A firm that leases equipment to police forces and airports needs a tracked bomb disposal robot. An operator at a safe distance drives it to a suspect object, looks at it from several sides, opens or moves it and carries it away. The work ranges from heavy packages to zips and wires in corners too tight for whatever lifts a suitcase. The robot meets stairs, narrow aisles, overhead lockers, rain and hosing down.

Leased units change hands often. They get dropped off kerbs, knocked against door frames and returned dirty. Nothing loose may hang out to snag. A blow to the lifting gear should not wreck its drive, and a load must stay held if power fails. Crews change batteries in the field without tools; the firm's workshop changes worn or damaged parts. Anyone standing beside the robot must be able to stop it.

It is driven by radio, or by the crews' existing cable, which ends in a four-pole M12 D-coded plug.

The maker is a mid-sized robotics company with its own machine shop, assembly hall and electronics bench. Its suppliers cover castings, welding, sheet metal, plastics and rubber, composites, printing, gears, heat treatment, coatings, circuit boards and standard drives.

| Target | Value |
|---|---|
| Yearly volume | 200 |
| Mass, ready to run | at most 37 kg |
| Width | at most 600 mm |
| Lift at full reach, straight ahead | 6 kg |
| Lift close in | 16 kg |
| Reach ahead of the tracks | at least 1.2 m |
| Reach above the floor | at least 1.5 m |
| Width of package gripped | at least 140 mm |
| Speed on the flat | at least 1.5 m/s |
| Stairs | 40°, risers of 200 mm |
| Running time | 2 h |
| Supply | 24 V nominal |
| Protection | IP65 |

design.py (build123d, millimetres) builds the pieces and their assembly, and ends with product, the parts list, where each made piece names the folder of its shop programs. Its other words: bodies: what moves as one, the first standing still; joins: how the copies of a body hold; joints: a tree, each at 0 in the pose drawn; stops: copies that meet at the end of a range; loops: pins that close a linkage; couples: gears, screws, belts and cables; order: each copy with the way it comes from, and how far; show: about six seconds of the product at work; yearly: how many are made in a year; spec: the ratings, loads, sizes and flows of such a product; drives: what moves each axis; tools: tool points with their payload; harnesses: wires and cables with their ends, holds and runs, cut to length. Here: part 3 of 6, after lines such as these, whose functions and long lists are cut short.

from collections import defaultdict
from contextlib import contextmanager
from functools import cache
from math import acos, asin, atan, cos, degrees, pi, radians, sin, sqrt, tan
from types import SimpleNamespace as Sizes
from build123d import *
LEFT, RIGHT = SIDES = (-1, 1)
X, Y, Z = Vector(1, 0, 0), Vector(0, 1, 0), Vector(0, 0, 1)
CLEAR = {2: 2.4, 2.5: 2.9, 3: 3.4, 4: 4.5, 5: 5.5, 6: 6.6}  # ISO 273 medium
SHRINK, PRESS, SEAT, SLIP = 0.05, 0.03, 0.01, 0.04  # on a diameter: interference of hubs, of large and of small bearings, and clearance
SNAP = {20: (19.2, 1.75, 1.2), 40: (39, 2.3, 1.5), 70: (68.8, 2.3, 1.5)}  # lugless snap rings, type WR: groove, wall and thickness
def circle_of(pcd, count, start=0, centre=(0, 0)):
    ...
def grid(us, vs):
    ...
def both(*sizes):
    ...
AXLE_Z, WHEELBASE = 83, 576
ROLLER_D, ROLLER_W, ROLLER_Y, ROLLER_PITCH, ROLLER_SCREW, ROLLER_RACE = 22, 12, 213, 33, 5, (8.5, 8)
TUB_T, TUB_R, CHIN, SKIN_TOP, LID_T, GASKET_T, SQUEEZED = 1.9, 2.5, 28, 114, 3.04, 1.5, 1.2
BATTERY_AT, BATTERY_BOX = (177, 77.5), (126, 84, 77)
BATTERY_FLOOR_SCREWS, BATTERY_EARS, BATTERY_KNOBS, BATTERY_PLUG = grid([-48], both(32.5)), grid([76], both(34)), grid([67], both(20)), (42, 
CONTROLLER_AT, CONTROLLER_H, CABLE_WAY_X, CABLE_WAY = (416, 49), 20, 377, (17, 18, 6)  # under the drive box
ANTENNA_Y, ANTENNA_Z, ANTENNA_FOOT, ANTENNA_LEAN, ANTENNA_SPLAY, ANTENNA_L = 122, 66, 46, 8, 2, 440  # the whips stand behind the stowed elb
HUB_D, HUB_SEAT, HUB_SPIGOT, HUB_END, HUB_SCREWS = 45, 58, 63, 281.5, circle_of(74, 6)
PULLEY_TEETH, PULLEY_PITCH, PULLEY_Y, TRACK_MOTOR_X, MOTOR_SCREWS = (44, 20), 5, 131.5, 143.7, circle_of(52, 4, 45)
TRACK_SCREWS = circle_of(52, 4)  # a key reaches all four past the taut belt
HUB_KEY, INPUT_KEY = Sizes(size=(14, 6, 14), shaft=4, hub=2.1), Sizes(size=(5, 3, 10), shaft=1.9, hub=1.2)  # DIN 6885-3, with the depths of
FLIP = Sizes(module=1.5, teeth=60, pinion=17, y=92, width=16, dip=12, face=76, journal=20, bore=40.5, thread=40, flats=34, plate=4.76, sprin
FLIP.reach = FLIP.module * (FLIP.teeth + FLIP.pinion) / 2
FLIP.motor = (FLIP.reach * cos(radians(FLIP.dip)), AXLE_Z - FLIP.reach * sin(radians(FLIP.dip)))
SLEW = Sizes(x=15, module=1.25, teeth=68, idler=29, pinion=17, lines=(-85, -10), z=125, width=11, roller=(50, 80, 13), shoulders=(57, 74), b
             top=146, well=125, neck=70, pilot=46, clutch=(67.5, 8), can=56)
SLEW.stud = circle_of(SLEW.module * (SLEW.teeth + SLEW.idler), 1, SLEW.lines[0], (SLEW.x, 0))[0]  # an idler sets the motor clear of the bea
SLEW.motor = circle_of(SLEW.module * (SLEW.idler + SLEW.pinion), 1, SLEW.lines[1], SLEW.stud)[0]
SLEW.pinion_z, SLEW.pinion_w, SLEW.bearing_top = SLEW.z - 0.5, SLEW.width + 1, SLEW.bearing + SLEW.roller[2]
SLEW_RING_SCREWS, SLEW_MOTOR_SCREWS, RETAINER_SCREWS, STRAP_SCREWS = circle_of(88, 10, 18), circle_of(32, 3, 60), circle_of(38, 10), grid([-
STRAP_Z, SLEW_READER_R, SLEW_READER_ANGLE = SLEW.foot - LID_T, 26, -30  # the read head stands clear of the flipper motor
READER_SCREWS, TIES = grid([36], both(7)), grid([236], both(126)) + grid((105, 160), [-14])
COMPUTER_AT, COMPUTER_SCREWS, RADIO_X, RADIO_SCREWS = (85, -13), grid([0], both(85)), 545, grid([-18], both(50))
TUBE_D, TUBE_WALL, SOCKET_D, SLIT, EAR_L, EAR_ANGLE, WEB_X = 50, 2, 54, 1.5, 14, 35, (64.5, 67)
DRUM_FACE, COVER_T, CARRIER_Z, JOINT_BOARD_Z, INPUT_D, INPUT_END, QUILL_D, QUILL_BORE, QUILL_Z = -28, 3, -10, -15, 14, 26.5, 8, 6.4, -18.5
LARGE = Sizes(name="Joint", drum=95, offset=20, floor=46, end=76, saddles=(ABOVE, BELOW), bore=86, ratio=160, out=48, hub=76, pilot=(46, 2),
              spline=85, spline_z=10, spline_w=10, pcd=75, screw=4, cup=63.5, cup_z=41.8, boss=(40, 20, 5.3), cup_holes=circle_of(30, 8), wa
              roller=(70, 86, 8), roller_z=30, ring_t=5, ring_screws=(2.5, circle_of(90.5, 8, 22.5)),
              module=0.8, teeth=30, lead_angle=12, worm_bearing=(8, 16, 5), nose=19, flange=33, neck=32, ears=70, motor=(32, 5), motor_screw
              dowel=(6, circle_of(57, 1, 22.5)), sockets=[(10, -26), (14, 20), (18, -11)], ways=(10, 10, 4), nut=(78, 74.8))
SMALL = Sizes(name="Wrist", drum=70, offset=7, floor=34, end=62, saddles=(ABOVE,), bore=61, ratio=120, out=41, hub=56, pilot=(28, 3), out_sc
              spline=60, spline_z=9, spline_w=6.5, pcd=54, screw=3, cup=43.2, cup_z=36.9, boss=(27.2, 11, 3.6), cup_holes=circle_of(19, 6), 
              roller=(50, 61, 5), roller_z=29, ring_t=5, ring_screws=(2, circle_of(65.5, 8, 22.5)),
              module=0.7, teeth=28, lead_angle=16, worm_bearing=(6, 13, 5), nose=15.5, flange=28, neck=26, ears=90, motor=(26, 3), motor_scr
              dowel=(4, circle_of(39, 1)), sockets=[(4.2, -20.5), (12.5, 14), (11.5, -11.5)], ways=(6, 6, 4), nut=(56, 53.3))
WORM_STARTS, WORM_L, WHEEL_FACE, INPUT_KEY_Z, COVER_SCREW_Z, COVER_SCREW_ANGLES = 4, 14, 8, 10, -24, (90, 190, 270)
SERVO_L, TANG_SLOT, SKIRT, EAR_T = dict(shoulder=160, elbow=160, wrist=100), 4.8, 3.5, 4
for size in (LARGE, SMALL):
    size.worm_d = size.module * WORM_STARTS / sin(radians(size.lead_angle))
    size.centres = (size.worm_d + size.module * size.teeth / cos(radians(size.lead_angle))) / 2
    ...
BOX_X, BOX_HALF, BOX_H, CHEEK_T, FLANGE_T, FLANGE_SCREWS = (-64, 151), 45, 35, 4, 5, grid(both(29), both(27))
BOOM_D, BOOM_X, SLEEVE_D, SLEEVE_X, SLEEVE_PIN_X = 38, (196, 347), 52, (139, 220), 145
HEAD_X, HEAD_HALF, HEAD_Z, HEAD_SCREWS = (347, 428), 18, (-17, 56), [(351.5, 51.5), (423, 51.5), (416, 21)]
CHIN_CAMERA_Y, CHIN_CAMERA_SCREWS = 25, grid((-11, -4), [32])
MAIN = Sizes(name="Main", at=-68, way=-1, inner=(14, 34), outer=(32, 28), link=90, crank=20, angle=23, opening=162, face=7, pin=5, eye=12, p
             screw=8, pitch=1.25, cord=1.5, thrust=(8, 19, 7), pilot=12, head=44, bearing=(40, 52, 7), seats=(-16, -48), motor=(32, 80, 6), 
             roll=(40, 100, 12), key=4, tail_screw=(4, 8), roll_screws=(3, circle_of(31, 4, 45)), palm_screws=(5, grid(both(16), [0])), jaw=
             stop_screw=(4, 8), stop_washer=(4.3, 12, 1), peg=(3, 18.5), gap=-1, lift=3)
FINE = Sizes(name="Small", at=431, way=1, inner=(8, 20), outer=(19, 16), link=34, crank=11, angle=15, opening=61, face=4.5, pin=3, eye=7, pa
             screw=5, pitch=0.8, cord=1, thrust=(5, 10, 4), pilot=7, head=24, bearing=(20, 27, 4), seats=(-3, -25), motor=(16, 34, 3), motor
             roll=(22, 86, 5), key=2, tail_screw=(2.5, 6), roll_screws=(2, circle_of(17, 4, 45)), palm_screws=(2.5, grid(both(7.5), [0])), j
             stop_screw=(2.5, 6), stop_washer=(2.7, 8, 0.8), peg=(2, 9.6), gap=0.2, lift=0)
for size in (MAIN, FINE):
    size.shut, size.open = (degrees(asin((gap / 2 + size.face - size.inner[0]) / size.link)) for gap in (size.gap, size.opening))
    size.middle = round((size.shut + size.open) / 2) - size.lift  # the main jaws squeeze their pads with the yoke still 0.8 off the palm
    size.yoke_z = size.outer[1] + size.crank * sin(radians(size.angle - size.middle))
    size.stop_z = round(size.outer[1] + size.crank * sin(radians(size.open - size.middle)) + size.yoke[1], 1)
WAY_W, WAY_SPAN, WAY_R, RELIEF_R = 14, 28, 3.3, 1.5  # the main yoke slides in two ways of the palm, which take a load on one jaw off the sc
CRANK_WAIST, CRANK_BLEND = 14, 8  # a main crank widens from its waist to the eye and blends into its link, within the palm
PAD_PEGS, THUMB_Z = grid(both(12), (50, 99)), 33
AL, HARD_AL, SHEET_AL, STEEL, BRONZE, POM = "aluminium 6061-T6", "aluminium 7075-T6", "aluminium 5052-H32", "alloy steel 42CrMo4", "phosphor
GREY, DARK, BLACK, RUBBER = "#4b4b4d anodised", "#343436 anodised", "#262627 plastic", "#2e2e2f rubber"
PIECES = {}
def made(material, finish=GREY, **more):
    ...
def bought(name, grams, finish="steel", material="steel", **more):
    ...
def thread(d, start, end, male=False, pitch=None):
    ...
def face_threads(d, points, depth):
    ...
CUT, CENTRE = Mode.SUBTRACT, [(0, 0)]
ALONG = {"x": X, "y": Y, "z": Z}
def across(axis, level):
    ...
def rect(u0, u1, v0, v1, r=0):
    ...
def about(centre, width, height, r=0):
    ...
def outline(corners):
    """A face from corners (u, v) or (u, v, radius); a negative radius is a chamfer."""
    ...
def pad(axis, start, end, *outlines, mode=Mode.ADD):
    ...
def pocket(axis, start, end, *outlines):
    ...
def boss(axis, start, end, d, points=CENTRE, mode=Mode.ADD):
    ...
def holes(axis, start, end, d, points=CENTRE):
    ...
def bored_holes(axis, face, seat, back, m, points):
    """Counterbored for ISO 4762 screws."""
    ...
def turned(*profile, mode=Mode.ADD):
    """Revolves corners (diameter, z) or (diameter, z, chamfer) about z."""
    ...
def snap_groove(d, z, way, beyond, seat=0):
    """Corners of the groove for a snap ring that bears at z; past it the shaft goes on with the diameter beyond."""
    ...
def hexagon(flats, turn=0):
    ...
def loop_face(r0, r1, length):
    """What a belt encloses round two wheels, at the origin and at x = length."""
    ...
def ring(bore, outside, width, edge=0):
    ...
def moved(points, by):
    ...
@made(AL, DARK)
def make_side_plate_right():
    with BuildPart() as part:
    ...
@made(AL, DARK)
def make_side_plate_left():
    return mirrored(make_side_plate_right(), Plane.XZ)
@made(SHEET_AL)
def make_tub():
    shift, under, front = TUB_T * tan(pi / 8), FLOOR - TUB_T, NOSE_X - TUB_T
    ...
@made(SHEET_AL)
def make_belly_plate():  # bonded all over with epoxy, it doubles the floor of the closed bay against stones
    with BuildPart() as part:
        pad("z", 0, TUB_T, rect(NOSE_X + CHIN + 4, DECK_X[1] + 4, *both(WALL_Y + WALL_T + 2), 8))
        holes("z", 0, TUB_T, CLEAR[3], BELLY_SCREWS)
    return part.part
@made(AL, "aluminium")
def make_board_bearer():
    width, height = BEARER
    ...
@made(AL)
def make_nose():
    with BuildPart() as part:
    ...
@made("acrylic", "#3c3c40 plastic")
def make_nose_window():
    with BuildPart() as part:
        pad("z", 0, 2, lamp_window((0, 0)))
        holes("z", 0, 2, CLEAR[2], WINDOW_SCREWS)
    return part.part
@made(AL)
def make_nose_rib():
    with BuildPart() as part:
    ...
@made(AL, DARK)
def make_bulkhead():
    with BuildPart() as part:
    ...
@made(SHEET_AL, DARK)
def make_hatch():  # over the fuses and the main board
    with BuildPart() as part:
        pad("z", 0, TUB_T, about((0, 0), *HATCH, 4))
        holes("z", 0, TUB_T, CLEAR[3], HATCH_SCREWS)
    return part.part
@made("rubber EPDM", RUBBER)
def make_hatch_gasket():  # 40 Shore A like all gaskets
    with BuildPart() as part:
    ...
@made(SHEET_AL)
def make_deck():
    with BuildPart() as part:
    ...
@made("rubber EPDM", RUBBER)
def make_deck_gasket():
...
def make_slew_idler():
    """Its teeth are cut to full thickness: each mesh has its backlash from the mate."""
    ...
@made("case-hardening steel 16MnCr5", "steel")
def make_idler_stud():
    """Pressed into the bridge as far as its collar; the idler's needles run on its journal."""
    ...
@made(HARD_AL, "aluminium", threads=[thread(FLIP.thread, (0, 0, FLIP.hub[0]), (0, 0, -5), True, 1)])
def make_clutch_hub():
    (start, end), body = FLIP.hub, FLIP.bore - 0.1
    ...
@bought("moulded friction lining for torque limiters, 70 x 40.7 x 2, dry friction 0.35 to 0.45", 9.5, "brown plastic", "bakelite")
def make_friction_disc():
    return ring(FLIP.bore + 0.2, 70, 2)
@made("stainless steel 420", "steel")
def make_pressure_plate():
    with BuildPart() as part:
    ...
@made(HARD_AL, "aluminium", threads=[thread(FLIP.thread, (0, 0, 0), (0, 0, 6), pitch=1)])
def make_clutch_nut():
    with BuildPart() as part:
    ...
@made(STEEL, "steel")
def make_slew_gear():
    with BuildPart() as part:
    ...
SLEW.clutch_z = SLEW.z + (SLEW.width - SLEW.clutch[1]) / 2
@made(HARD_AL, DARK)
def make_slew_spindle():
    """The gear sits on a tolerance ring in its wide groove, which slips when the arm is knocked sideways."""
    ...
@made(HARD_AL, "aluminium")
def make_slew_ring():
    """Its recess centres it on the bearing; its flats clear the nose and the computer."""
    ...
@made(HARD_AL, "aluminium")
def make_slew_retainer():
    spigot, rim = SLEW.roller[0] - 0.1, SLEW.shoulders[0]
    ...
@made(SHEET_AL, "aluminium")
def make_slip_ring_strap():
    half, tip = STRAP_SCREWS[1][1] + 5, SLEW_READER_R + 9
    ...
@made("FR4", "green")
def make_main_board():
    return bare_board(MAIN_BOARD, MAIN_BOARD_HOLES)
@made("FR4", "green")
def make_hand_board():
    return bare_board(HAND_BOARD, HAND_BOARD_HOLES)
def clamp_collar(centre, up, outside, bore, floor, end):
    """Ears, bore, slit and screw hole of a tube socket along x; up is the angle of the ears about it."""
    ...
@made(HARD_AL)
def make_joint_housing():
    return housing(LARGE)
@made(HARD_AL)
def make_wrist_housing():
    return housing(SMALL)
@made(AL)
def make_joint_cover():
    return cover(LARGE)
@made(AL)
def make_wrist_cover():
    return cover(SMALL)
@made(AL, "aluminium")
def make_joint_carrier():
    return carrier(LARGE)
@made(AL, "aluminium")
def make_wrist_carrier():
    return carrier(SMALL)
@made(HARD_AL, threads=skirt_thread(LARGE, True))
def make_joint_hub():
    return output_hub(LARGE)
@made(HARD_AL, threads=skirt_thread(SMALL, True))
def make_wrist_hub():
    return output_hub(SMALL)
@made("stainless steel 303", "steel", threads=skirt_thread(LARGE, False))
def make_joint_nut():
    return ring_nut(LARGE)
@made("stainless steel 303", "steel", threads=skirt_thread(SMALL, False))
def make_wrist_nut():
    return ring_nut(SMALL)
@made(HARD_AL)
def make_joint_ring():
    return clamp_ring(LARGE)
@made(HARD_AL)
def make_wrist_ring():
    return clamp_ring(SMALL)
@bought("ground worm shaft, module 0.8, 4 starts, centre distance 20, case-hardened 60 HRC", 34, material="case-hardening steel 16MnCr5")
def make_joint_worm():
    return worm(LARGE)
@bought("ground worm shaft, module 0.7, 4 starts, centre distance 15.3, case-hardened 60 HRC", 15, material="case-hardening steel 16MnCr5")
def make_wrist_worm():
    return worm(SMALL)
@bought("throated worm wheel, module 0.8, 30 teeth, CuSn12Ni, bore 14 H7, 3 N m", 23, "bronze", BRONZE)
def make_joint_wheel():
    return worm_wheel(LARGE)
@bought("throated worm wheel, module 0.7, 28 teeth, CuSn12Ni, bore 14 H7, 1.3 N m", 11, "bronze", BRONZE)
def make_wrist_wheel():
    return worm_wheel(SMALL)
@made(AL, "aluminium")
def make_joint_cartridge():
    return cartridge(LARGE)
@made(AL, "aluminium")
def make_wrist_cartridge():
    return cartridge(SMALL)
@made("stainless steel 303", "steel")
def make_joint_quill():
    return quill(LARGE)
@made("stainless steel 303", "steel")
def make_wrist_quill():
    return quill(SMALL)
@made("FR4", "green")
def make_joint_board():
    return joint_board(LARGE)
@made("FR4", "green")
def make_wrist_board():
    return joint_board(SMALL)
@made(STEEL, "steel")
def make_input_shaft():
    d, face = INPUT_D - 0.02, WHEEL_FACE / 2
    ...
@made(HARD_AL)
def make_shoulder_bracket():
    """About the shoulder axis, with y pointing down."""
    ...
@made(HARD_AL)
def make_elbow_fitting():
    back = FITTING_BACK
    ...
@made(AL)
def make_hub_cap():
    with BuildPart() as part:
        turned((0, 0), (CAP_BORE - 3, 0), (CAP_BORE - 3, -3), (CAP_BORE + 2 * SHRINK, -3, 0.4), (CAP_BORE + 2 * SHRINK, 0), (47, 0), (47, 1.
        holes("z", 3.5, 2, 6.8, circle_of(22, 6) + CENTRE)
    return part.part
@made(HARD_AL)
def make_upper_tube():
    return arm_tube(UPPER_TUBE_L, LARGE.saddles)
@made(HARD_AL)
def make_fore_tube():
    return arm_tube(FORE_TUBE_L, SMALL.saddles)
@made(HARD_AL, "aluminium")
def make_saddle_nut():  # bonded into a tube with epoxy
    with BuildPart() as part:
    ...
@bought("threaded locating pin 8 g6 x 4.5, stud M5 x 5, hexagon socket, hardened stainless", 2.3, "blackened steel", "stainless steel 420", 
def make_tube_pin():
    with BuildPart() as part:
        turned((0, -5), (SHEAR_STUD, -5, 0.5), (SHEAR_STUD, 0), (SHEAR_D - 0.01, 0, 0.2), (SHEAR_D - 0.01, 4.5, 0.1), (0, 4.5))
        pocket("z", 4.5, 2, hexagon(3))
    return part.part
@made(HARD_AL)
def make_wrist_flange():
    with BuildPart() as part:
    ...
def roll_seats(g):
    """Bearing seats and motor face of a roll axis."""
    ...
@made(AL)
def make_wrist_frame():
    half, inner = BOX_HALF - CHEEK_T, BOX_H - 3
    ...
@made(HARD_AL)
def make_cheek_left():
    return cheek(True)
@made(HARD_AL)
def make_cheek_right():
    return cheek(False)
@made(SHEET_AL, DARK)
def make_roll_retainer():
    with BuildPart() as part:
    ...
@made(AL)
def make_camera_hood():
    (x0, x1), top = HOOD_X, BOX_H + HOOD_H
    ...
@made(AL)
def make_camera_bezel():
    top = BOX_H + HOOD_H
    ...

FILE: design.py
@made(AL)
def make_chin_housing():
    with BuildPart() as part:
        pad("z", -BOX_H - 24, -BOX_H, rect(BOX_X[0], 1, CHIN_CAMERA_Y - 20, CHIN_CAMERA_Y + 20, 2))
        pocket("z", -BOX_H - 21, -BOX_H, [(BOX_X[0] + 3, 8, 3.5), (-2, 8, 3.5), (-2, 26, 3.5), (-17, 26, 2), (-17, 42, 3.5), (BOX_X[0] + 3, 42, 3.5)])
        holes("x", BOX_X[0], BOX_X[0] + 3, 6.5, grid([CHIN_CAMERA_Y + y for y in both(8)], [-BOX_H - 12]))
        holes("x", BOX_X[0], BOX_X[0] + 1.2, 3.3, [(CHIN_CAMERA_Y, -BOX_H - 17)])
        holes("z", -BOX_H, -BOX_H - 9, 3, CHIN_CAMERA_SCREWS)
    return part.part


@made(AL)
def make_boom_sleeve():
    with BuildPart() as part:
        turned((48.5, SLEEVE_X[0]), (SLEEVE_D - SLIP, SLEEVE_X[0], 0.4), (SLEEVE_D - SLIP, SLEEVE_X[1], 2.5), (BOOM_D + 0.1, SLEEVE_X[1], 0.4), (BOOM_D + 0.1, BOOM_X[0]), (34, BOOM_X[0]), (34, BOOM_X[0] - 2), (48.5, BOOM_X[0] - 2))
        holes("y", -SLEEVE_D, SLEEVE_D, 4.1, [(0, SLEEVE_PIN_X)])
    return part.part


@made(AL)
def make_boom():
    return ring(BOOM_D - 2 * TUBE_WALL, BOOM_D, BOOM_X[1] - BOOM_X[0])


def head_fields():
    return [[(364, 48, 2.1), (416, 48, 2.1), (390, 36, 2.1)], [(360, 18, 2.1), (412, 18, 2.1), (390, 31, 2.1)], [(357, 20, 2.1), (385, 34, 2.1), (357, 46, 2.1)], [(422, 27, 2.1), (422, 46, 2.1), (396, 34, 2.1)]]


@made(AL)
def make_boom_head():
    (x0, x1), open_side = HEAD_X, HEAD_HALF - 3
    with BuildPart(mode=Mode.PRIVATE) as collar:
        boss("x", 0, 23, BOOM_D + 5)
        clamp_collar((0, 0), 90, BOOM_D + 5, BOOM_D + 0.1, 0, 23)
    with BuildPart() as part:
        pad("y", -HEAD_HALF, open_side, [(x0, HEAD_Z[0]), (x1, HEAD_Z[0]), (x1, HEAD_Z[1], 3), (x0, HEAD_Z[1], 3)])
        pad("x", x0, x1, rect(-HEAD_HALF, HEAD_HALF, HEAD_Z[0], 90, 15), mode=Mode.INTERSECT)
        boss("x", x0, x0 + 3, BOOM_D + 5)
        add(collar.part.moved(Pos(x0, 0) * Rot(0, 0, 180)))
        pocket("y", open_side, 3 - HEAD_HALF, [(x0 + 5, 5, 4.2), (402, 5, 4.2), (402, 27, 2), (418, 27, 4.2), (418, 53, 4.2), (356, 53, 4.2), (356, 46, 1), (x0 + 5, 42, 4.2)])
        pocket("y", -HEAD_HALF, 1.2 - HEAD_HALF, *head_fields())
        roll_seats(FINE)
        holes("x", x0 + 5, x1, FINE.bearing[1] - 3)
        holes("x", x0, x0 + 6, 4.8, [(0, 14.3)])
        holes("z", HEAD_Z[0], 0, 3, [(FINE.at + sum(FINE.seats) / 2, 0)])
        holes("x", x1, 417, 14.5, [(0, 39)])
        holes("y", open_side, open_side - 8, 2.5, HEAD_SCREWS)
    return part.part


@made(AL)
def make_head_cover():
    with BuildPart() as part:
        pad("y", HEAD_HALF - 3, HEAD_HALF, [(HEAD_X[0] + 3.2, -7, 3), (HEAD_X[1], -7, 3), (HEAD_X[1], HEAD_Z[1], 3), (HEAD_X[0], HEAD_Z[1], 3), (HEAD_X[0], 22), (HEAD_X[0] + 3.2, 17, 6)])
        pocket("y", HEAD_HALF, HEAD_HALF - 1.2, *head_fields())
        holes("y", HEAD_HALF - 3, HEAD_HALF, CLEAR[2.5], HEAD_SCREWS)
    return part.part


# Grippers

GRIP_MOTOR_SCREWS = grid([0], both(13))
HEAD_ROOM = 6.5  # DIN 974-1 for M3; the two recesses open into the thrust bearings' seat, which leaves no thin wall between them


def thrust_depth(g):
    return 2 * g.thrust[2] + 3


def spindle(g):
    d, groove = g.bearing[0], g.seats[1]
    with BuildPart() as part:
        turned((g.thrust[1] + 0.1, 0, 0.3), (g.head, 0, 0.5), (g.head, g.seats[0] + 0.6), (d + 2.5, g.seats[0] + 0.6), (d + 2.5, g.seats[0]), (d, g.seats[0]), *snap_groove(d, groove, -1, d - 0.1),
               (d - 0.1, groove - 4), (g.motor[0] + 3.5, groove - 6), (g.motor[0] + 3.5, g.tail, 0.3), (g.motor[0] + 0.1, g.tail, 0.3), (g.motor[0] + 0.1, g.motor_z),
               (g.pilot, g.motor_z), (g.pilot, -thrust_depth(g)), (g.thrust[1] + 0.1, -thrust_depth(g)))
        holes("z", 0, -2.4 * g.palm_screws[0], *g.palm_screws)
        for axis in "xy":
            holes(axis, 0, -g.head, g.tail_screw[0] + 0.1, [(0, g.tail + 4.5)])
        if g is MAIN:
            holes("z", 0, g.motor_z, CLEAR[3], GRIP_MOTOR_SCREWS)
            pocket("z", 0, g.motor_z + 6, about((0, 0), HEAD_ROOM, 2 * GRIP_MOTOR_SCREWS[1][1] + HEAD_ROOM, HEAD_ROOM / 2))
    return part.part


def lead_radius(g):
    return (g.tail_d + g.motor[0]) / 4


def tail(g):
    end, top, key = g.wall[0] + 1, g.tail + 8.5, g.key
    with BuildPart() as part:
        turned((g.roll[2], top), (g.motor[0] + 0.1 - SLIP, top, 0.3), (g.motor[0] + 0.1 - SLIP, g.tail), (g.motor[0] + 3.5, g.tail), (g.motor[0] + 3.5, g.tail - 2, 0.3), (g.tail_d, g.tail - 2),
               (g.tail_d, end, 0.3), (g.roll[2], end, 0.3))
        pocket("z", end, top, rect(0, (g.roll[2] + key) / 2, -key / 2, key / 2))  # DIN 6885
        holes("z", g.tail - 2, top, 4.2 if g is MAIN else 2.4, [(0, lead_radius(g))])
        for axis in "xy":  # two set screws stand in the spindle's wall and carry the roll's torque
            holes(axis, 0, -g.head, g.tail_screw[0], [(0, g.tail + 4.5)])
    return part.part


def spacer(g):
    d, outside, width = g.bearing
    length = g.seats[0] - g.seats[1] - 2 * width
    with BuildPart() as part:
        add(ring(outside - 3, outside - 0.1, length))
        if g is FINE:
            holes("y", 0, -outside, 3.1, [(0, length / 2)])  # a set screw keeps the spindle in the head
    return part.part

def palm(g):
    (xi, zi), (xo, zo), r = g.inner, g.outer, g.eye / 2
    half = [(g.head / 2, 0), (g.head / 2, g.base, 4.5), (xo + r, zo - r, r), (xo + r, zo + 0.8 * r, r), (xi + 0.3 * r, zi + r, r)]
    with BuildPart() as part:
        pad("y", -g.palm / 2, g.palm / 2, half + [(-c[0], *c[1:]) for c in reversed(half)])
        pocket("x", -50, 50, rect(-g.slot / 2, g.slot / 2, g.base, 60))
        if g is MAIN:
            pocket("z", g.base, 60, about((0, 0), WAY_W, WAY_SPAN, WAY_R))
        holes("y", -g.palm / 2, g.palm / 2, g.pin - 0.02, [(side * x, z) for side in SIDES for x, z in (g.inner, g.outer)])
        holes("z", 0, g.base, g.screw + 0.3)
        gland = g.screw + 1.6 * g.cord
        turned((0, 0), (gland, 0), (gland, 1.3 * g.cord), (0, 1.3 * g.cord + 0.3 * gland), mode=CUT)  # the lead screw's O-ring, squeezed by a fifth
        bored_holes("z", g.base, g.base - g.palm_screws[0], 0, *g.palm_screws)
    return part.part


def screw_span(g):
    return g.base - 1, g.stop_z


def screw_relief(g):
    """Diameter and place of the round groove in which the thread ends."""
    return g.screw - 1.4 * g.pitch, screw_span(g)[0] - 1


def lead_screw(g):
    end, (neck, middle) = screw_span(g)[1], screw_relief(g)
    collar, back = -g.thrust[2], -thrust_depth(g) - 2
    with BuildPart() as part:
        turned((0, back), (g.screw, back, 0.3), (g.screw, collar - 3), (g.thrust[1] - 2, collar - 3), (g.thrust[1] - 2, collar), (g.screw, collar), (g.screw, end, 0.7 * g.pitch), (0, end))
        with Locations((0, 0, middle)):
            Torus(neck / 2 + RELIEF_R, RELIEF_R, mode=CUT)
        holes("z", end, end - g.stop_screw[1] - 2, g.stop_screw[0])  # for the washer that stops the opening jaws
        pocket("x", -10, 10, rect(-g.motor[2] / 4 - 0.1, g.motor[2] / 4 + 0.1, back, back + g.screw / 2))  # for the motor's tang
    return part.part


def yoke(g):
    with BuildPart() as part:
        pad("y", 0.05 - g.slot / 2, g.slot / 2 - 0.05, about((0, 0), 2 * g.yoke[0], 2 * g.yoke[1], 1))
        if g is MAIN:
            pad("y", *both(WAY_SPAN / 2 - WAY_R - 0.1), about((0, 0), WAY_W - 0.05, 2 * g.yoke[1], -0.5))
        pocket("y", -g.slot, g.slot, *[rect(side * (g.outer[0] - g.crank - g.knob / 2 - 0.4), side * 30, -g.knob / 2 - 0.03, g.knob / 2 + 0.03, 2.1) for side in SIDES])
        holes("z", -g.yoke[1], g.yoke[1], g.screw)
    return part.part


def outer_link(g):
    """From its pivot along z, with the crank that the yoke swings."""
    knob = (-g.crank * cos(radians(g.middle)), -g.crank * sin(radians(g.middle)))
    root, neck = (g.eye - 1) / 2, 0.31 * g.knob
    with BuildPart() as part:
        with BuildSketch(Plane.XZ) as shape:
            SlotCenterPoint((0, g.link / 2), (0, 0), 2 * root)
            SlotCenterPoint((knob[0] / 2, knob[1] / 2), (0, 0), 2 * neck)
            with Locations(knob):
                Circle(g.knob / 2)
            beside = lambda v: abs(abs(v.X * knob[1] - v.Y * knob[0]) / g.crank - neck) < 0.001
            fillet(shape.vertices().filter_by(beside), 2.1)
            if g is MAIN:
                add(outline([(0, -root), (CRANK_WAIST, -neck), (CRANK_WAIST, neck), (0, root)]), rotation=180 + g.middle)
                fillet(shape.vertices().filter_by(lambda v: abs(v.X + root) < 0.001 and 0 < v.Y < g.crank), CRANK_BLEND)
        extrude(amount=g.slot / 2 - 0.1, both=True)
        holes("y", -g.slot, g.slot, g.pin + 0.03, [(0, 0), (0, g.link)])
    return part.part


def inner_link(g):
    gap, top, r = g.palm / 2 + 0.1, g.palm / 2 + g.ear, g.eye / 2
    posts = [(20, 25), (46, 51), (73, 78)] if g is MAIN else [(15, 24)]
    edges = [-20, *[z for post in posts for z in post], g.link + 20]
    with BuildPart() as part:
        pad("y", -top, top, rect(-r, r, -r, g.link + r, r))
        pocket("x", -r, r, *[rect(-gap, gap, a, b, 2.1) for a, b in zip(edges[::2], edges[1::2])])
        holes("y", -top, top, g.pin + 0.03, [(0, 0), (0, g.link)])
        for side in SIDES if g is MAIN else ():
            pocket("y", side * top, side * (top - 4), rect(-3.8, 3.8, 10, 42, 2.5), rect(-3.8, 3.8, 48, 80, 2.5))
    return part.part


def finger(g):
    """From the inner link's pin; the jaw looks toward -x."""
    r, (x, z), (root, tip) = g.eye / 2, (g.outer[0] - g.inner[0], g.outer[1] - g.inner[1]), g.jaw
    jaw = [(8, root - 4, 6), (8, tip, 2), (-2, tip, 1), (-2, 16, 6), (-r, 8, 4)] if g is MAIN else [(x + r, 16, 3), (7.5, 26, 6), (7.5, 42, 2), (-1.5, 42), (-1.5, root), (-r, root)]
    with BuildPart() as part:
        pad("y", -g.palm / 2, g.palm / 2, [(-r, -0.75 * r, r - 0.5), (x + r, z - 1.3 * r, r), (x + r, z + r, r * (g is MAIN)), *jaw])
        pocket("x", 0.75 * r, 40, rect(-g.slot / 2, g.slot / 2, -30, 28 if g is MAIN else 7.4, 3.5))
        holes("y", -g.palm, g.palm, g.pin - 0.02, [(0, 0), (x, z)])
        if g is MAIN:
            pocket("x", 8, 6, *[rect(y - 1.75, y + 1.75, root + 3, tip - 4, 1.75) for y in (-12, -6, 0, 6, 12)])
            holes("x", -2, 8, 3.1, PAD_PEGS)
            holes("x", 6, 8, 5.5, PAD_PEGS)
        else:
            pocket("x", 9, 20, rect(-6, 6, 12, 16, 1.7))
            holes("x", -1.5, 8, CLEAR[3], [(0, THUMB_Z)])
    return part.part


@made(HARD_AL, DARK)
def make_main_spindle():
    return spindle(MAIN)


@made(HARD_AL, DARK)
def make_small_spindle():
    return spindle(FINE)


@made(HARD_AL, "aluminium")
def make_main_tail():
    return tail(MAIN)


@made(HARD_AL, "aluminium")
def make_small_tail():
    return tail(FINE)


@made(AL, "aluminium")
def make_main_spacer():
    return spacer(MAIN)


@made(AL, "aluminium")
def make_small_spacer():
    return spacer(FINE)


@made(HARD_AL)
def make_main_palm():
    return palm(MAIN)


@made(HARD_AL)
def make_small_palm():
    return palm(FINE)


@made("stainless steel 420", "steel", threads=[thread(MAIN.screw, *[(0, 0, z) for z in screw_span(MAIN)], True)])
def make_main_lead_screw():
    return lead_screw(MAIN)


@made("stainless steel 420", "steel", threads=[thread(FINE.screw, *[(0, 0, z) for z in screw_span(FINE)], True)])
def make_small_lead_screw():
    return lead_screw(FINE)


@made(BRONZE, "#343436 blackened", threads=[thread(MAIN.screw, *[(0, 0, z) for z in both(MAIN.yoke[1])])])
def make_main_yoke():
    return yoke(MAIN)


@made(BRONZE, "#343436 blackened", threads=[thread(FINE.screw, *[(0, 0, z) for z in both(FINE.yoke[1])])])
def make_small_yoke():
    return yoke(FINE)


@made(HARD_AL)
def make_main_outer_link():
    return outer_link(MAIN)


@made(HARD_AL)
def make_small_outer_link():
    return outer_link(FINE)


@made(HARD_AL)
def make_main_inner_link():
    return inner_link(MAIN)


@made(HARD_AL)
def make_small_inner_link():
    return inner_link(FINE)


@made(HARD_AL)
def make_main_finger():
    return finger(MAIN)


@made(HARD_AL)
def make_small_finger():
    return finger(FINE)


@made("rubber NBR", "#424244 rubber")
def make_jaw_pad():
    """Lies on the jaw at z = 0, with x across it and y along it."""
    root, tip = MAIN.jaw
    cups = grid(both(9), [root + 8.5 + 16 * k for k in range(4)])
    with BuildPart() as part:
        pad("z", 0, 3.5, rect(-17.5, 17.5, root, tip, 2))
        boss("z", 3.5, 5, 10, cups)
        holes("z", 2.5, 5, 5.5, cups)
        boss("z", -5, 0, 3.1, PAD_PEGS)
    return part.part


@made("stainless steel 304", "blackened steel")
def make_blade():
    root, tip = FINE.jaw
    with BuildPart() as part:
        pad("z", 0, LID_T, [(-10, root + 0.1), (10, root + 0.1), (10, 44, 4), (7, 54, 6), (7, tip, 1), (0, tip - 3, 1), (-7, tip, 1), (-7, 54, 6), (-10, 44, 4)])
        holes("z", 0, LID_T, 3, [(0, THUMB_Z)])
    return part.part



def motor_case(d, length, pilot, shaft, screws=None, depth=6):
    """Its face lies on z = 0 and its shaft points up."""
    with BuildPart() as part:
        turned((0, -length), (d, -length, 1), (d, -0.45 * length), (d - 1, -0.45 * length), (d - 1, 1 - 0.45 * length), (d, 1 - 0.45 * length), (d, 0, 0.4), (pilot - SLIP, 0), (pilot - SLIP, 1.5, 0.3),
               (shaft + 0.1, 1.5), (shaft + 0.1, -5), (shaft + 3.1, -5), (shaft + 3.1, -8), (0, -8))
        if screws:
            holes("z", 0, -depth, *screws)
    return part.part


def motor_shaft(d, length, key=0, key_from=0, tang=0):
    with BuildPart() as part:
        turned((0, -8), (d + 3, -8), (d + 3, -5), (d, -5), (d, length, 0.3), (0, length))
        if key:
            pad("z", key_from, length - 0.5, rect(0, (d + key) / 2 - 0.1, -key / 2, key / 2))
        if tang:
            pocket("x", -d, d, *[rect(side * d / 4, side * d, length - tang, length) for side in SIDES])
    return part.part


TRACK_MOTOR = "brushless gear motor 60 mm, 24 V 300 W, planetary 9 to 1, 5.2 N m, Hall sensors, spring brake"
FLIPPER_MOTOR = "flat brushless servo 60 mm, 24 V 150 W, flat strain wave gear 20, 70 mm, 80 to 1, 24 N m, 51 N m peak, spring brake, CAN drive in a box on its side"
SLEW_MOTOR = "flat brushless servo 56 mm, 24 V 60 W, strain wave gear 14, 100 to 1, 11 N m, 28 N m peak, output bearings for 2 kN, spring brake, CAN drive"
SHOULDER_MOTOR = ELBOW_MOTOR = "brushless servo 32 mm, 24 V 150 W, 0.27 N m, Hall sensors, spring brake, CAN drive"
WRIST_MOTOR = "brushless servo 26 mm, 24 V 50 W, 0.095 N m, Hall sensors, spring brake, CAN drive"
MAIN_ROLL_MOTOR = "planetary gear motor 40 mm, 24 V 30 W, 400 to 1, 15 N m, spring brake, absolute output encoder 3.3 V PWM"
MAIN_GRIP_MOTOR = "planetary gear motor 32 mm, 24 V 40 W, 35 to 1, 2.4 N m, built-in quadrature encoder"
SMALL_ROLL_MOTOR = "planetary gear motor 22 mm, 24 V 8 W, 400 to 1, 3 N m, spring brake, absolute output encoder 3.3 V PWM"
SMALL_GRIP_MOTOR = "planetary gear motor 16 mm, 24 V 8 W, 35 to 1, 0.25 N m, built-in quadrature encoder"


@bought(TRACK_MOTOR, 1108, "black paint", threads=face_threads(5, TRACK_SCREWS, 10))
def make_track_motor():
    return motor_case(60, 108, 40, 12, (5, TRACK_SCREWS), 10)


@bought(TRACK_MOTOR, 32)
def make_track_motor_shaft():
    return motor_shaft(12, 28, 4, 3)


@bought(FLIPPER_MOTOR, 1190, "black paint", threads=face_threads(5, MOTOR_SCREWS, 10))
def make_flipper_motor():
    with BuildPart() as part:
        add(motor_case(70, 31, 40, 12, (5, MOTOR_SCREWS), 10))  # the gear, with its housing and output bearing
        turned((0, -31), (60, -31), (60, -74, 1), (52, -74), (52, -92, 1), (0, -92))  # the motor and its brake
        pad("x", 20, 50, rect(-19, 19, -74, -32, 3))  # the drive
    return part.part


@bought(FLIPPER_MOTOR, 35)
def make_flipper_motor_shaft():
    return motor_shaft(12, 33, 4, 16)


@bought(SLEW_MOTOR, 560, "black paint", threads=face_threads(3, SLEW_MOTOR_SCREWS, 6))
def make_slew_motor():
    with BuildPart() as part:
        add(motor_case(38, 78, 22, 10, (3, SLEW_MOTOR_SCREWS)))
        turned((0, -78), (SLEW.can, -78, 1), (SLEW.can, -13, 1), (0, -13))
    return part.part


@bought(SLEW_MOTOR, 19)
def make_slew_motor_shaft():
    return motor_shaft(10, 19.5, 3, 8)


@bought(SHOULDER_MOTOR, 580, "black paint", threads=face_threads(*LARGE.motor_screws, 6))
def make_shoulder_motor():
    return motor_case(LARGE.motor[0], SERVO_L["shoulder"], 16, 5, LARGE.motor_screws)


@bought(SHOULDER_MOTOR, 4)
def make_shoulder_motor_shaft():
    return motor_shaft(5, 10.5, tang=6)


@bought(ELBOW_MOTOR, 580, "black paint", threads=face_threads(*LARGE.motor_screws, 6))
def make_elbow_motor():
    return motor_case(LARGE.motor[0], SERVO_L["elbow"], 16, 5, LARGE.motor_screws)


@bought(ELBOW_MOTOR, 4)
def make_elbow_motor_shaft():
    return motor_shaft(5, 10.5, tang=6)


@bought(WRIST_MOTOR, 228, "black paint", threads=face_threads(*SMALL.motor_screws, 6))
def make_wrist_motor():
    return motor_case(SMALL.motor[0], SERVO_L["wrist"], 13, 3, SMALL.motor_screws)


@bought(WRIST_MOTOR, 1.5)
def make_wrist_motor_shaft():
    return motor_shaft(3, 10.5, tang=6)


@bought(MAIN_ROLL_MOTOR, 478, "black paint", threads=face_threads(*MAIN.roll_screws, 6))
def make_main_roll_motor():
    with BuildPart() as part:
        add(motor_case(*MAIN.roll[:2], 21, 12, MAIN.roll_screws))
        boss("z", -MAIN.roll[1] - 24, -MAIN.roll[1], 22)  # the brake
    return part.part


@bought(MAIN_ROLL_MOTOR, 32)
def make_main_roll_motor_shaft():
    return motor_shaft(12, 26, 4, 8)


@bought(MAIN_GRIP_MOTOR, 255, "black paint", threads=face_threads(3, GRIP_MOTOR_SCREWS, 6))
def make_main_grip_motor():
    return motor_case(*MAIN.motor[:2], MAIN.pilot, 6, (3, GRIP_MOTOR_SCREWS))


@bought(MAIN_GRIP_MOTOR, 5)
def make_main_grip_motor_shaft():
    return motor_shaft(6, 6.7, tang=4.2)


@bought(SMALL_ROLL_MOTOR, 130, "black paint", threads=face_threads(*FINE.roll_screws, 6))
def make_small_roll_motor():
    return motor_case(*FINE.roll[:2], 12, 5, FINE.roll_screws)


@bought(SMALL_ROLL_MOTOR, 4)
def make_small_roll_motor_shaft():
    return motor_shaft(5, 16, 2, 7)


@bought(SMALL_GRIP_MOTOR, 32, "black paint")
def make_small_grip_motor():
    return motor_case(*FINE.motor[:2], FINE.pilot, 3)


@bought(SMALL_GRIP_MOTOR, 0.9)
def make_small_grip_motor_shaft():
    return motor_shaft(3, 4.3, tang=2.6)


def circular_spline(s):
    with BuildPart() as part:
        turned((s.cup + 0.1, s.spline_z), (s.spline, s.spline_z, 0.5), (s.spline, s.spline_z + s.spline_w, 0.5), (s.cup + 0.1, s.spline_z + s.spline_w))
        holes("z", s.spline_z, s.spline_z + s.spline_w, s.screw + 0.5, circle_of(s.pcd, 12))
    return part.part


def flexspline(s):
    d, bore, thick = s.boss
    with BuildPart() as part:
        turned((bore, s.cup_z), (d, s.cup_z), (d, s.cup_z - 1), (s.cup - 0.4, s.cup_z - 1, 2), (s.cup - 0.4, s.spline_z), (s.cup - 2.2, s.spline_z), (s.cup - 2.2, s.cup_z - 1.8, 1.6),
               (d, s.cup_z - 1.8), (d, s.cup_z - thick), (bore, s.cup_z - thick))
        holes("z", s.cup_z - thick, s.cup_z, CLEAR[5], s.cup_screws)
        holes("z", s.cup_z - thick, s.cup_z, 5.01, s.cup_dowels)
    return part.part


def wave_generator(s):
    with BuildPart() as part:
        turned((INPUT_D, WHEEL_FACE / 2), (18.4, WHEEL_FACE / 2), (18.4, 5), (s.wave_hub, 5), (s.wave_hub, s.spline_z + 0.3), (s.cup - 2.5, s.spline_z + 0.3, 0.3), (s.cup - 2.5, s.spline_z + s.spline_w, 0.3), (INPUT_D, s.spline_z + s.spline_w))
        pocket("z", 0, s.spline_z + s.spline_w, rect(*both(INPUT_KEY.size[0] / 2), 0, INPUT_D / 2 + INPUT_KEY.hub))
    return part.part


LARGE.reducer, LARGE.grams = "strain wave reducer, high-torque cup component set 25, 160 to 1, 140 N m average, 229 N m repeated peak, 408 N m momentary, bore 14 with 5 mm keyway DIN 6885-3", (210, 84, 120)
SMALL.reducer, SMALL.grams = "strain wave reducer, high-torque cup component set 17, 120 to 1, 51 N m average, 70 N m repeated peak, bore 14 with 5 mm keyway DIN 6885-3", (75, 30, 38)


@bought(LARGE.reducer, LARGE.grams[0])
def make_joint_circular_spline():
    return circular_spline(LARGE)


@bought(SMALL.reducer, SMALL.grams[0])
def make_wrist_circular_spline():
    return circular_spline(SMALL)


@bought(LARGE.reducer, LARGE.grams[1])
def make_joint_flexspline():
    return flexspline(LARGE)


@bought(SMALL.reducer, SMALL.grams[1])
def make_wrist_flexspline():
    return flexspline(SMALL)


@bought(LARGE.reducer, LARGE.grams[2])
def make_joint_wave_generator():
    return wave_generator(LARGE)


@bought(SMALL.reducer, SMALL.grams[2])
def make_wrist_wave_generator():
    return wave_generator(SMALL)


def pulley_radius(teeth):
    return teeth * PULLEY_PITCH / 2 / pi - 0.57  # HTD 5M


@bought("timing pulley HTD 5M, 44 teeth, for a 15 mm belt, bore 45 with 14 mm keyway DIN 6885-3", 85, "aluminium", "aluminium")
def make_hub_pulley():
    d = 2 * pulley_radius(PULLEY_TEETH[0])
    with BuildPart() as part:
        turned((HUB_D, -9.5), (49, -9.5), (49, -8.5), (d, -8.5), (d, 8.5), (49, 8.5), (49, 9.5), (HUB_D, 9.5))
        holes("z", -9, 9, 3.1, circle_of(d - 1, PULLEY_TEETH[0]))
        pocket("z", -10, 10, rect(*both(HUB_KEY.size[0] / 2), 0, HUB_D / 2 + HUB_KEY.hub))
    return part.part


@bought("timing pulley HTD 5M, 20 teeth, flanged, for a 15 mm belt, bore 12 with keyway", 32, "aluminium", "aluminium", threads=[thread(4, (8, 0, -13), (12, 0, -13))])
def make_motor_pulley():
    d = 2 * pulley_radius(PULLEY_TEETH[1])
    with BuildPart() as part:
        turned((12, -16.5), (24, -16.5), (24, -9), (36, -9), (36, -8), (d, -8), (d, 8), (36, 8), (36, 9), (12, 9))
        holes("z", -8, 8, 3.1, circle_of(d - 1, PULLEY_TEETH[1]))
        pocket("z", -17, 9, rect(0, 8, -2, 2))
        holes("x", 0, 13, 4, [(0, -13)])
    return part.part


@bought("timing belt HTD 5M, high-torque grade, 450 long, 15 wide", 25, "black rubber", "rubber")
def make_timing_belt():
    large, small = (pulley_radius(teeth) for teeth in PULLEY_TEETH)
    with BuildPart() as part:
        with BuildSketch():
            add(loop_face(large + 1.7, small + 1.7, TRACK_MOTOR_X))
            add(loop_face(large, small, TRACK_MOTOR_X), mode=CUT)
        extrude(amount=7.5, both=True)
    return part.part


@bought("flanged plain bush 25 x 28 x 16.5", 4, "grey plastic", "plastic")
def make_shaft_bush():
    with BuildPart() as part:
        turned((25.06, -15), (28, -15, 0.4), (28, 0), (35, 0), (35, 1.5), (25.06, 1.5))
    return part.part


@bought("disc spring 70 x 40.5 x 4, free height 5.6, 8.4 kN at 5.2", 80, "blackened steel", "spring steel")
def make_clutch_spring():
    with BuildPart() as part:
        turned((40.5, 0), (43, 0), (70, FLIP.spring - 4), (70, FLIP.spring), (67, FLIP.spring), (40.5, 4))
    return part.part


@bought("lithium-ion pack 7S2P 21700, 25.2 V 10 Ah, with protection board that limits the charging current for use in parallel, thermistor, XT60 socket and pull strap", 1100, "blue plastic", "cells")
def make_battery():
    with BuildPart() as part:
        pad("z", 3 + SQUEEZED, BATTERY_BOX[2], about((0, 0), 120.4, 78.4, 8.5))
        pocket("z", 3, 5.7, about(BATTERY_PLUG, 15.9, 8.6))  # XT60
        pad("z", BATTERY_BOX[2], BATTERY_BOX[2] + 1.6, about((0, 0), 100, 20))  # the pull strap, lying flat
        pocket("z", BATTERY_BOX[2], BATTERY_BOX[2] + 0.6, about((0, 0), 76, 20))
    return part.part


CONTROLLER_SOCKETS = {"XT60": (-20.5, (15.9, 8.6)), "MR60": (-1.5, (19.4, 8.4)), "JST GH 4": (13, (6.6, 4.6)), "JST GH 7": (23, (10.4, 4.6))}


@bought("brushless servo drive 24 V, 15 A, 40 A peak, CAN, enable and Hall inputs, brake output", 70, "black plastic", "aluminium")
def make_track_controller():
    with BuildPart() as part:
        pad("z", 0, CONTROLLER_H, about((0, 0), 60, 20.5, 2))
        pocket("z", CONTROLLER_H, CONTROLLER_H - 8, *[about((x, 0), *size) for x, size in CONTROLLER_SOCKETS.values()])
        boss("z", CONTROLLER_H - 8, CONTROLLER_H - 1, 3.5, moved(grid(both(3.6), [0]), (CONTROLLER_SOCKETS["XT60"][0], 0)))
    return part.part


@bought("embedded computer 24 V 12 W with three coaxial video inputs and a balanced one, Ethernet switch, terminated CAN and inertial sensor", 190, "black paint", "aluminium")
def make_computer():
    with BuildPart() as part:
        pad("z", 0, 16, about((0, 0), 44, 160, 3))
        pad("z", 0, 2, about((0, 0), 20, 180, 3))
        holes("z", 0, 2, CLEAR[3], COMPUTER_SCREWS)
    return part.part


@bought("mesh radio 2 x 2 MIMO, 24 V 10 W, Ethernet, two SMA sockets", 140, "black paint", "aluminium", threads=[thread(3, (*p, 0), (*p, 8)) for p in RADIO_SCREWS])
def make_radio():
    with BuildPart() as part:
        pad("z", 0, 18, about((0, 0), 50, 110, 3))
        holes("z", 0, 8, 3, RADIO_SCREWS)
    return part.part


@bought("whip antenna 440 long, with spring foot and right-angle M10 bulkhead stud, SMA", 95, BLACK, "plastic", threads=[thread(10, (0, 0, 0), (-13, 0, 0), True, 0.75)])
def make_antenna():
    with BuildPart(mode=Mode.PRIVATE) as whip:
        turned((0, -12), (19, -12, 2), (19, 90), (15, 178), (17, 179), (17, 186), (14, 187), (14, 190), (16, 191), (16, 198, 1.5), (9, 199), (7, 265), (4.5, 268), (3.5, ANTENNA_L - 30), (6.5, ANTENNA_L, 1), (0, ANTENNA_L))
    with BuildPart() as part:
        add(whip.part.moved(Pos(ANTENNA_FOOT, 0) * Rot(0, ANTENNA_LEAN, 0)))
        boss("x", 0, ANTENNA_FOOT - 1, 16)
        boss("x", -13, 0, 10)
    return part.part


def panel_part(front, back):
    """A fitting for a 16 mm hole, with its shoulder on z = 0."""
    with BuildPart() as part:
        turned((0, -back), (14, -back), (14, -13), (16, -13), (16, 0), *front)
    return part.part


PANEL_THREAD = [thread(16, (0, 0, 0), (0, 0, -13), True, 1)]


@bought("emergency stop switch 16 mm, twist release, 1 NC, 24 V 3 A, IP65", 20, "red plastic", "plastic", threads=PANEL_THREAD)
def make_stop_button():
    return panel_part([(20, 0), (20, 8), (29, 8), (29, 18, 3), (0, 18)], 26)


@bought("latching push switch 16 mm, 24 V 5 A, IP67", 16, threads=PANEL_THREAD)
def make_power_switch():
    return panel_part([(19, 0), (19, 2.5, 1), (0, 2.5)], 26)


@bought("bullet camera 16 mm with LEDs, 24 V 1 W, IP67", 18, BLACK, "aluminium", threads=PANEL_THREAD)
def make_rear_camera():
    return panel_part([(21, 0), (21, 6, 1), (12, 6), (10, 5), (0, 5)], 22)


@bought("membrane vent M16, IP67", 5, BLACK, "plastic", threads=PANEL_THREAD)
def make_vent():
    return panel_part([(20, 0), (20, 6, 2), (0, 6)], 14)


@bought("panel socket M12 D-coded, 4 poles, with cap, IP67", 22, threads=PANEL_THREAD)
def make_tether_socket():
    return panel_part([(20, 0), (20, 4), (15, 4), (15, 14, 1), (0, 14)], 16)


@bought("panel nut M16 x 1", 2.6, threads=[thread(16, (0, 0, 0), (0, 0, 3), pitch=1)])
def make_panel_nut():
    return hex_sleeve(19, 3, 16)


@bought("panel nut M10 x 0.75", 1.6, threads=[thread(10, (0, 0, 0), (0, 0, 3), pitch=0.75)])
def make_antenna_nut():
    return hex_sleeve(13, 3, 10)


@bought("camera module with dimmable LED bar, 24 V 3 W", 22, BLACK, "plastic")
def make_nose_camera():
    with BuildPart() as part:
        pad("z", 0, 10, about((0, 0), 63.6, 15.6, 4.5))
        boss("z", 10, 14.5, 12, grid((-22, 0, 22), [0]))
    return part.part


@bought("zoom camera block with autofocus and LEDs, 24 V 4 W", 95, BLACK, "plastic")
def make_zoom_camera():
    with BuildPart() as part:
        pad("z", -42, 0, about((0, 0), 36, 32, 3))
        turned((0, 0), (29.9, 0), (29.9, 2.8), (24, 2.8), (20, 1), (0, 1))
    return part.part


@bought("glass window 43 x 2, coated", 7, "#3c3c42 plastic", "glass")
def make_camera_glass():
    with BuildPart() as part:
        boss("z", 0, 2, 43)
    return part.part


@bought("twin camera module with LEDs, two channels, 24 V 2 W", 16, BLACK, "plastic")
def make_chin_camera():
    with BuildPart() as part:
        pad("z", -16, -2, about((0, 0), 26, 18, 1))
        boss("z", -2, 0, 8, grid(both(8), [0]))
    return part.part


@bought("bullet camera 14 mm with LEDs, 24 V 1 W, IP67", 12, BLACK, "aluminium")
def make_boom_camera():
    with BuildPart() as part:
        turned((0, -22), (14.4, -22, 0.5), (14.4, 0), (17, 0), (17, 1.5, 0.4), (10, 1.5), (9, 0.8), (0, 0.8))
    return part.part


CAPSULE_Z, CAPSULE_L, CAPSULE_TAIL, CAPSULE = STRAP_Z + 2, 27.5, 5, "capsule slip ring 15.5 mm, 6 x 6 A and 4 signal ways, with a Nano-Fit socket on its rotor"


@bought(CAPSULE, 12, BLACK, "plastic")
def make_slew_slip_ring():
    with BuildPart() as part:
        turned((0, -CAPSULE_TAIL), (15.5, -CAPSULE_TAIL, 0.5), (15.5, 20, 0.5), (6.5, 20), (6.5, 10), (0, 10))
    return part.part


@bought(CAPSULE, 3, "brass", "brass")
def make_slew_slip_rotor():
    with BuildPart() as part:
        boss("z", 10, 20.5, 6.4)
        boss("z", 20.5, CAPSULE_L, 16.9)
        pocket("z", CAPSULE_L - 6, CAPSULE_L, about((0, 0), 13.9, 6.9))  # Nano-Fit 2 x 5
    return part.part


@bought("absolute encoder read head for a 41 mm ring, 3.3 V, SSI", 9, BLACK, "plastic")
def make_flipper_reader():
    with BuildPart() as part:
        pad("z", 0, 14, rect(21.2, 41, -11, 11, 1))
        holes("z", 0, 14, CLEAR[3], READER_SCREWS)
    return part.part


@bought("absolute encoder read head for a 57 mm axial ring, 3.3 V, SSI", 3, BLACK, "plastic")
def make_slew_reader():
    with BuildPart() as part:
        pad("z", -1, LID_T, rect(SLEW_READER_R - 5, SLEW_READER_R + 5, -12, 5))
    return part.part


@bought("self-adhesive cable tie mount 12.5 x 12.5", 0.4, BLACK, "plastic")
def make_tie_mount():
    with BuildPart() as part:
        pad("z", 0, 1, about((0, 0), 12.5, 12.5, 1.5))
        pad("y", -2, 2, rect(-4, 4, 1, 4))
        pocket("y", -2, 2, rect(-2, 2, 1, 2.8))
    return part.part


# Standard parts

@cache
def hex_sleeve(flats, length, m, stud=0):
    with BuildPart() as part:
        pad("z", 0, length, hexagon(flats))
        holes("z", length, max(length - 12, 1) if stud else 0, m)
        if stud:
            boss("z", -stud, 0, m)
    return part.part


@cache
def screw(kind, m, length):
    key = {2: 1.5, 2.5: 2, 3: 2.5, 4: 3, 5: 4, 6: 5}[m]
    cap = {2: 3.8, 2.5: 4.5, 3: 5.5, 4: 7, 5: 8.5, 6: 10}[m]
    head, top, key = {"Cap screw": ([(m, 0), (cap, 0), (cap, m, 0.1 * m)], m, key),
                      "Button screw": ([(m, 0), (1.9 * m, 0), (1.9 * m, 0.08 * m), (1.5 * m, 0.35 * m), (0.85 * m, 0.55 * m)], 0.55 * m, 0.65 * m),
                      "Sunk screw": ([(m, -0.62 * m), (2.24 * m, 0)], 0, 0.65 * m),
                      "Set screw": ([(m, 0, 0.1 * m)], 0, m / 2),
                      "Thumb screw": ([(m, 0), (8, 0), (8, 4), (13, 4, 0.5), (13, 9, 0.8)], 9, 0),
                      "Knurled screw": ([(m, 0), (4 * m, 0, 0.4), (4 * m, 3.5, 0.8)], 3.5, 0)}[kind]
    with BuildPart() as part:
        turned((0, -length), (m, -length, 0.12 * m), *head, (0, top))
        if key:
            pocket("z", top, top - 0.42 * m, hexagon(key))
    return part.part


@cache
def dowel(d, length):
    with BuildPart() as part:
        turned((0, 0), (d, 0, 0.1 * d), (d, length, 0.1 * d), (0, length))
    return part.part


@cache
def parallel_key(width, height, length, form):
    with BuildPart() as part:
        pad("y", 0, height, about((0, 0), width, length, width / 2 if form == "A" else 0))
    return part.part


@cache
def circlip(groove, outside, thick):
    with BuildPart() as part:
        turned((groove, 0), (outside, 0), (outside, thick), (groove, thick))
        pocket("z", 0, thick, rect(0, outside, -2, 2))
    return part.part


@cache
def slip_stator(bore, outside, length, peg, peg_r):
    with BuildPart() as part:
        add(ring(bore, outside, length))
        boss("z", -3, 0, peg, [(0, -peg_r)])
    return part.part


@cache
def o_ring(bore, cord):
    with BuildPart() as part:
        Torus((bore + cord) / 2, cord / 2)
    return part.part


# Putting it together: each copy's place, body and joins, in the order of assembly
# Cap screws are class 12.9, sunk and button screws 10.9. They and the axle caps go in with a medium thread locker that also seals them; the screws of battery lids and blades stay dry.
# Bearing seats and keyways drawn at their nominal size are transition fits; they are listed as press
# Machined joints that the weather reaches, and the tubes in their clamps, are bedded in flange sealant; where it is listed, it is listed as glue
# A track goes on with its idler lying in the loop, a flipper's belt with its tip wheel, so that no lug has to pass a rim; the screws in slots are locked once a belt is taut. Belts are listed as wound

PLACES, BODIES, STANDARD = defaultdict(list), defaultdict(list, hull=[]), {}
ORDER, JOINS, JOINTS, COUPLES, LOOPS, STOPS, DRIVES = [], [], [], [], [], [], []
BENCH = [ORDER]
FLIPPED = Rot(180, 0, 0)


def frame(origin, z, x=X):
    return Plane(origin, x_dir=x, z_dir=z).location


def point(place, *local):
    return (place * Pos(*local)).position


def heading(place, local=Z):
    return point(place, local) - place.position


def copy_of(piece, place, body):
    PLACES[piece].append(place)
    BODIES[body].append(f"{piece}-{len(PLACES[piece])}")
    return BODIES[body][-1]


def step(copies, way, travel):
    BENCH[-1].append({"put": copies, **({"in_place": way} if isinstance(way, str) else {"from": way, "travel": travel} if BENCH[-1] else {})})


def fit(piece, place=Pos(), body="hull", way=None, travel=120, **joins):
    """Puts one copy, from its own +z unless a way is given; press=, glue= and so on name what it is joined to."""
    name = copy_of(piece, place, body)
    step([name], heading(place) if way is None else way, travel)
    JOINS.extend([name, other, how] for how, other in joins.items())
    return name


def comes_by(*path):
    BENCH[-1][-1] = {"put": BENCH[-1][-1]["put"], "path": list(path)}


def unit(place, way, *parts, travel=120):
    names = [copy_of(piece, place * (turn[0] if turn else Pos()), body) for piece, body, *turn in parts]
    step(names, way, travel)
    return names


@contextmanager
def group(name, way, travel=150):
    BENCH.append([])
    yield
    steps = BENCH.pop()
    first = not BENCH[-1]
    BENCH[-1] += [{"group": name, "steps": steps}, {"put": ["@" + name], **({} if first else {"from": way, "travel": travel})}]

def standard(name, sold_as, shape, **more):
    PIECES[name], STANDARD[name] = {"bought": sold_as, **more}, shape
    return name


def screws(kind, m, length, place, points=CENTRE, body="hull"):
    code = {"Cap": "ISO4762", "Button": "ISO7380", "Sunk": "ISO10642", "Set": "ISO4026", "Thumb": "knurled thumb screw", "Knurled": "flat knurled thumb screw DIN 653",
            "Sealing": "self-sealing button screw with an NBR O-ring in its head,"}[kind]
    grams = {"Thumb": 7, "Knurled": 6.5, "Sealing": 0.6}.get(kind)
    more = dict(material="stainless steel", grams=grams, threads=[thread(m, (0, 0, 0), (0, 0, -length), True)]) if grams else {}
    head = "Button" if kind == "Sealing" else kind
    piece = standard(f"{kind} screw M{m}x{length}", f"{code} M{m}x{length}", (screw, f"{head} screw", m, length), finish="blackened steel", **more)
    names = [copy_of(piece, place * Pos(*p), body) for p in points]
    step(names, heading(place), length + 10)
    return names


def hull_screws(kind, m, length, axis, level, way, points, body="hull", base=Pos()):
    """Screws whose heads bear at that level and look along way."""
    place = Plane(ALONG[axis] * level, z_dir=ALONG[axis] * way)
    return screws(kind, m, length, base * place.location, [tuple(place.to_local_coords(across(axis, level).from_local_coords(p))) for p in points], body)


def steel_grams(bore, outside, width):
    return round((outside ** 2 - bore ** 2) * width * 0.0058, 1)


def plain_ring(name, sold_as, sizes, grams, material="steel", finish="steel", **more):
    return standard(name, sold_as, (ring, *sizes), grams=grams, material=material, finish=finish, **more)


def seal(bore, outside, width):
    return plain_ring(f"Seal {bore}", f"rotary lip seal {bore} x {outside} x {width}, NBR", (bore, outside, width), round(bore * (outside - bore) * width / 400), "rubber NBR", "black rubber")


def bearing(sizes, place, way, shaft_body, seat_body, shaft=None, seat=None, kind="ball bearing"):
    bore, outside, width = sizes
    code = {(8, 16, 5): 688, (6, 13, 5): 686, (12, 21, 5): 6801, (12, 24, 6): 6901}.get(sizes)
    name, split = f"Bearing {bore}x{outside}", bore + 0.32 * (outside - bore)
    sold_as = f"BEARING {code}" if code else f"{kind} {bore} x {outside} x {width}, sealed"
    grams = (outside ** 2 - bore ** 2) * width * (0.0059 if "roller" in kind else 0.0043)
    more = lambda share: {} if code else dict(grams=round(grams * share, 1), material="bearing steel", finish="steel")
    inner = standard(name + " inner", sold_as, (ring, bore, split, width), **more(0.4))
    outer = standard(name + " outer", sold_as, (ring, split + 0.1, outside, width, 0.3), **more(0.6))
    rings = unit(place, way, (inner, shaft_body), (outer, seat_body))
    JOINS.extend([name, other, "press"] for name, other in zip(rings, (shaft, seat)) if other)
    return rings


def standoffs(m, length, place, points, body, stud=0):
    threads = [thread(m, (0, 0, length), (0, 0, max(length - 12, 1) if stud else 0))] + [thread(m, (0, 0, 0), (0, 0, -stud), True)] * bool(stud)
    piece = standard(f"Standoff M{m}x{length}", f"hexagon standoff M{m} x {length}" + f", stud {stud}" * bool(stud), (hex_sleeve, 2 * m - 1, length, m, stud),
                     grams=round(m * m * length / 55, 1), material="steel", finish="nickel", threads=threads)
    step([copy_of(piece, place * Pos(*p), body) for p in points], heading(place), 70)


def key(width, height, length, place, body, shaft, form="A"):
    piece = standard(f"Key {width}x{height}x{length}", f"parallel key DIN 6885-3 {form} {width} x {height} x {length}", (parallel_key, width, height, length, form),
                     grams=round(0.007 * width * height * length, 1), material="steel", finish="steel")
    return fit(piece, place, body, heading(place, Y), 30, press=shaft)


def pin(d, length, place, body, into):
    piece = standard(f"Pin {d}x{length}", f"hardened dowel pin {d} m6 x {length}, stainless, ISO 8734", (dowel, d, length), grams=steel_grams(0, d, length), material="stainless steel 420", finish="blackened steel")
    fit(piece, place, body, travel=60, press=into)


def bedded(copy, *on):
    JOINS.extend([copy, other, "glue"] for other in on)


def wet(names, skin):
    """Screws that pass into the hull have sealant under their heads."""
    for name in names:
        bedded(name, skin)


def cord(bore, thick):
    return standard(f"O-ring {bore}x{thick}", f"ORING {bore}x{thick}", (o_ring, bore, thick))


def clip(shaft, groove, outside, thick, place, body, way, on):
    piece = standard(f"Circlip {shaft}", f"external circlip for a {shaft} mm shaft", (circlip, groove, outside, thick), grams=steel_grams(groove, outside, thick), material="spring steel", finish="blackened steel", flexible=True)
    return fit(piece, place, body, way, snap=on)


def snap_ring(shaft, place, body, on):
    groove, wall, thick = SNAP[shaft]
    piece = standard(f"Circlip {shaft}", f"lugless snap ring WR {shaft}, {wall} x {thick}, groove {groove}", (circlip, groove, groove + 2 * wall, thick),
                     grams=steel_grams(groove, groove + 2 * wall, thick), material="spring steel", finish="blackened steel", flexible=True)
    fit(piece, place, body, snap=on)


def grommet(bore, outside, length, place, body, seat):
    piece = plain_ring(f"Grommet {bore}", f"split rubber grommet {outside} x {length}, bore {bore}", (bore, outside, length), round((outside ** 2 - bore ** 2) * length / 1000, 2), "rubber", "black rubber")
    fit(piece, place, body, travel=length + 8, press=seat)


def hinge(name, on, moves, at, axis, limits=None, **more):
    JOINTS.append({"name": name, "type": "hinge", "on": on, "moves": moves, "at": Vector(at), "axis": axis, **({"range": limits} if limits else {}), **more})


def drive(joint, by, rated, peak, speed, brake=True):
    DRIVES.append({"joint": joint, "by": by, "rated": rated, "peak": peak, "speed": speed, "brake": brake})


def rollers(places, body):
    names = []
    for place in places:
        name = f"roller {len(PLACES['Roller']) + 1}"
        names += [copy_of("Roller", place, name), copy_of("Roller race", place, body)]
        hinge(name, body, name, point(place, 0, 0, ROLLER_RACE[1] / 2), Y)
    step(names, heading(places[0]), 40)
    screws("Cap", ROLLER_SCREW, 16, places[0] * Pos(0, 0, ROLLER_RACE[1]), [(places[0].inverse() * place).position for place in places], body)


def fit_belt(piece, ply, place, body):
    rubber = fit(piece, place, body, "wound")
    for name in unit(place, "wound", (ply, body), (ply, body, FLIPPED)):
        JOINS.append([rubber, name, "overmould"])
    return rubber


HAND = {LEFT: "left", RIGHT: "right"}
AXLE = {side: frame((0, 0, AXLE_Z), Y * side) for side in SIDES}  # z points outward
SLEW_AXIS = Pos(SLEW.x, 0)
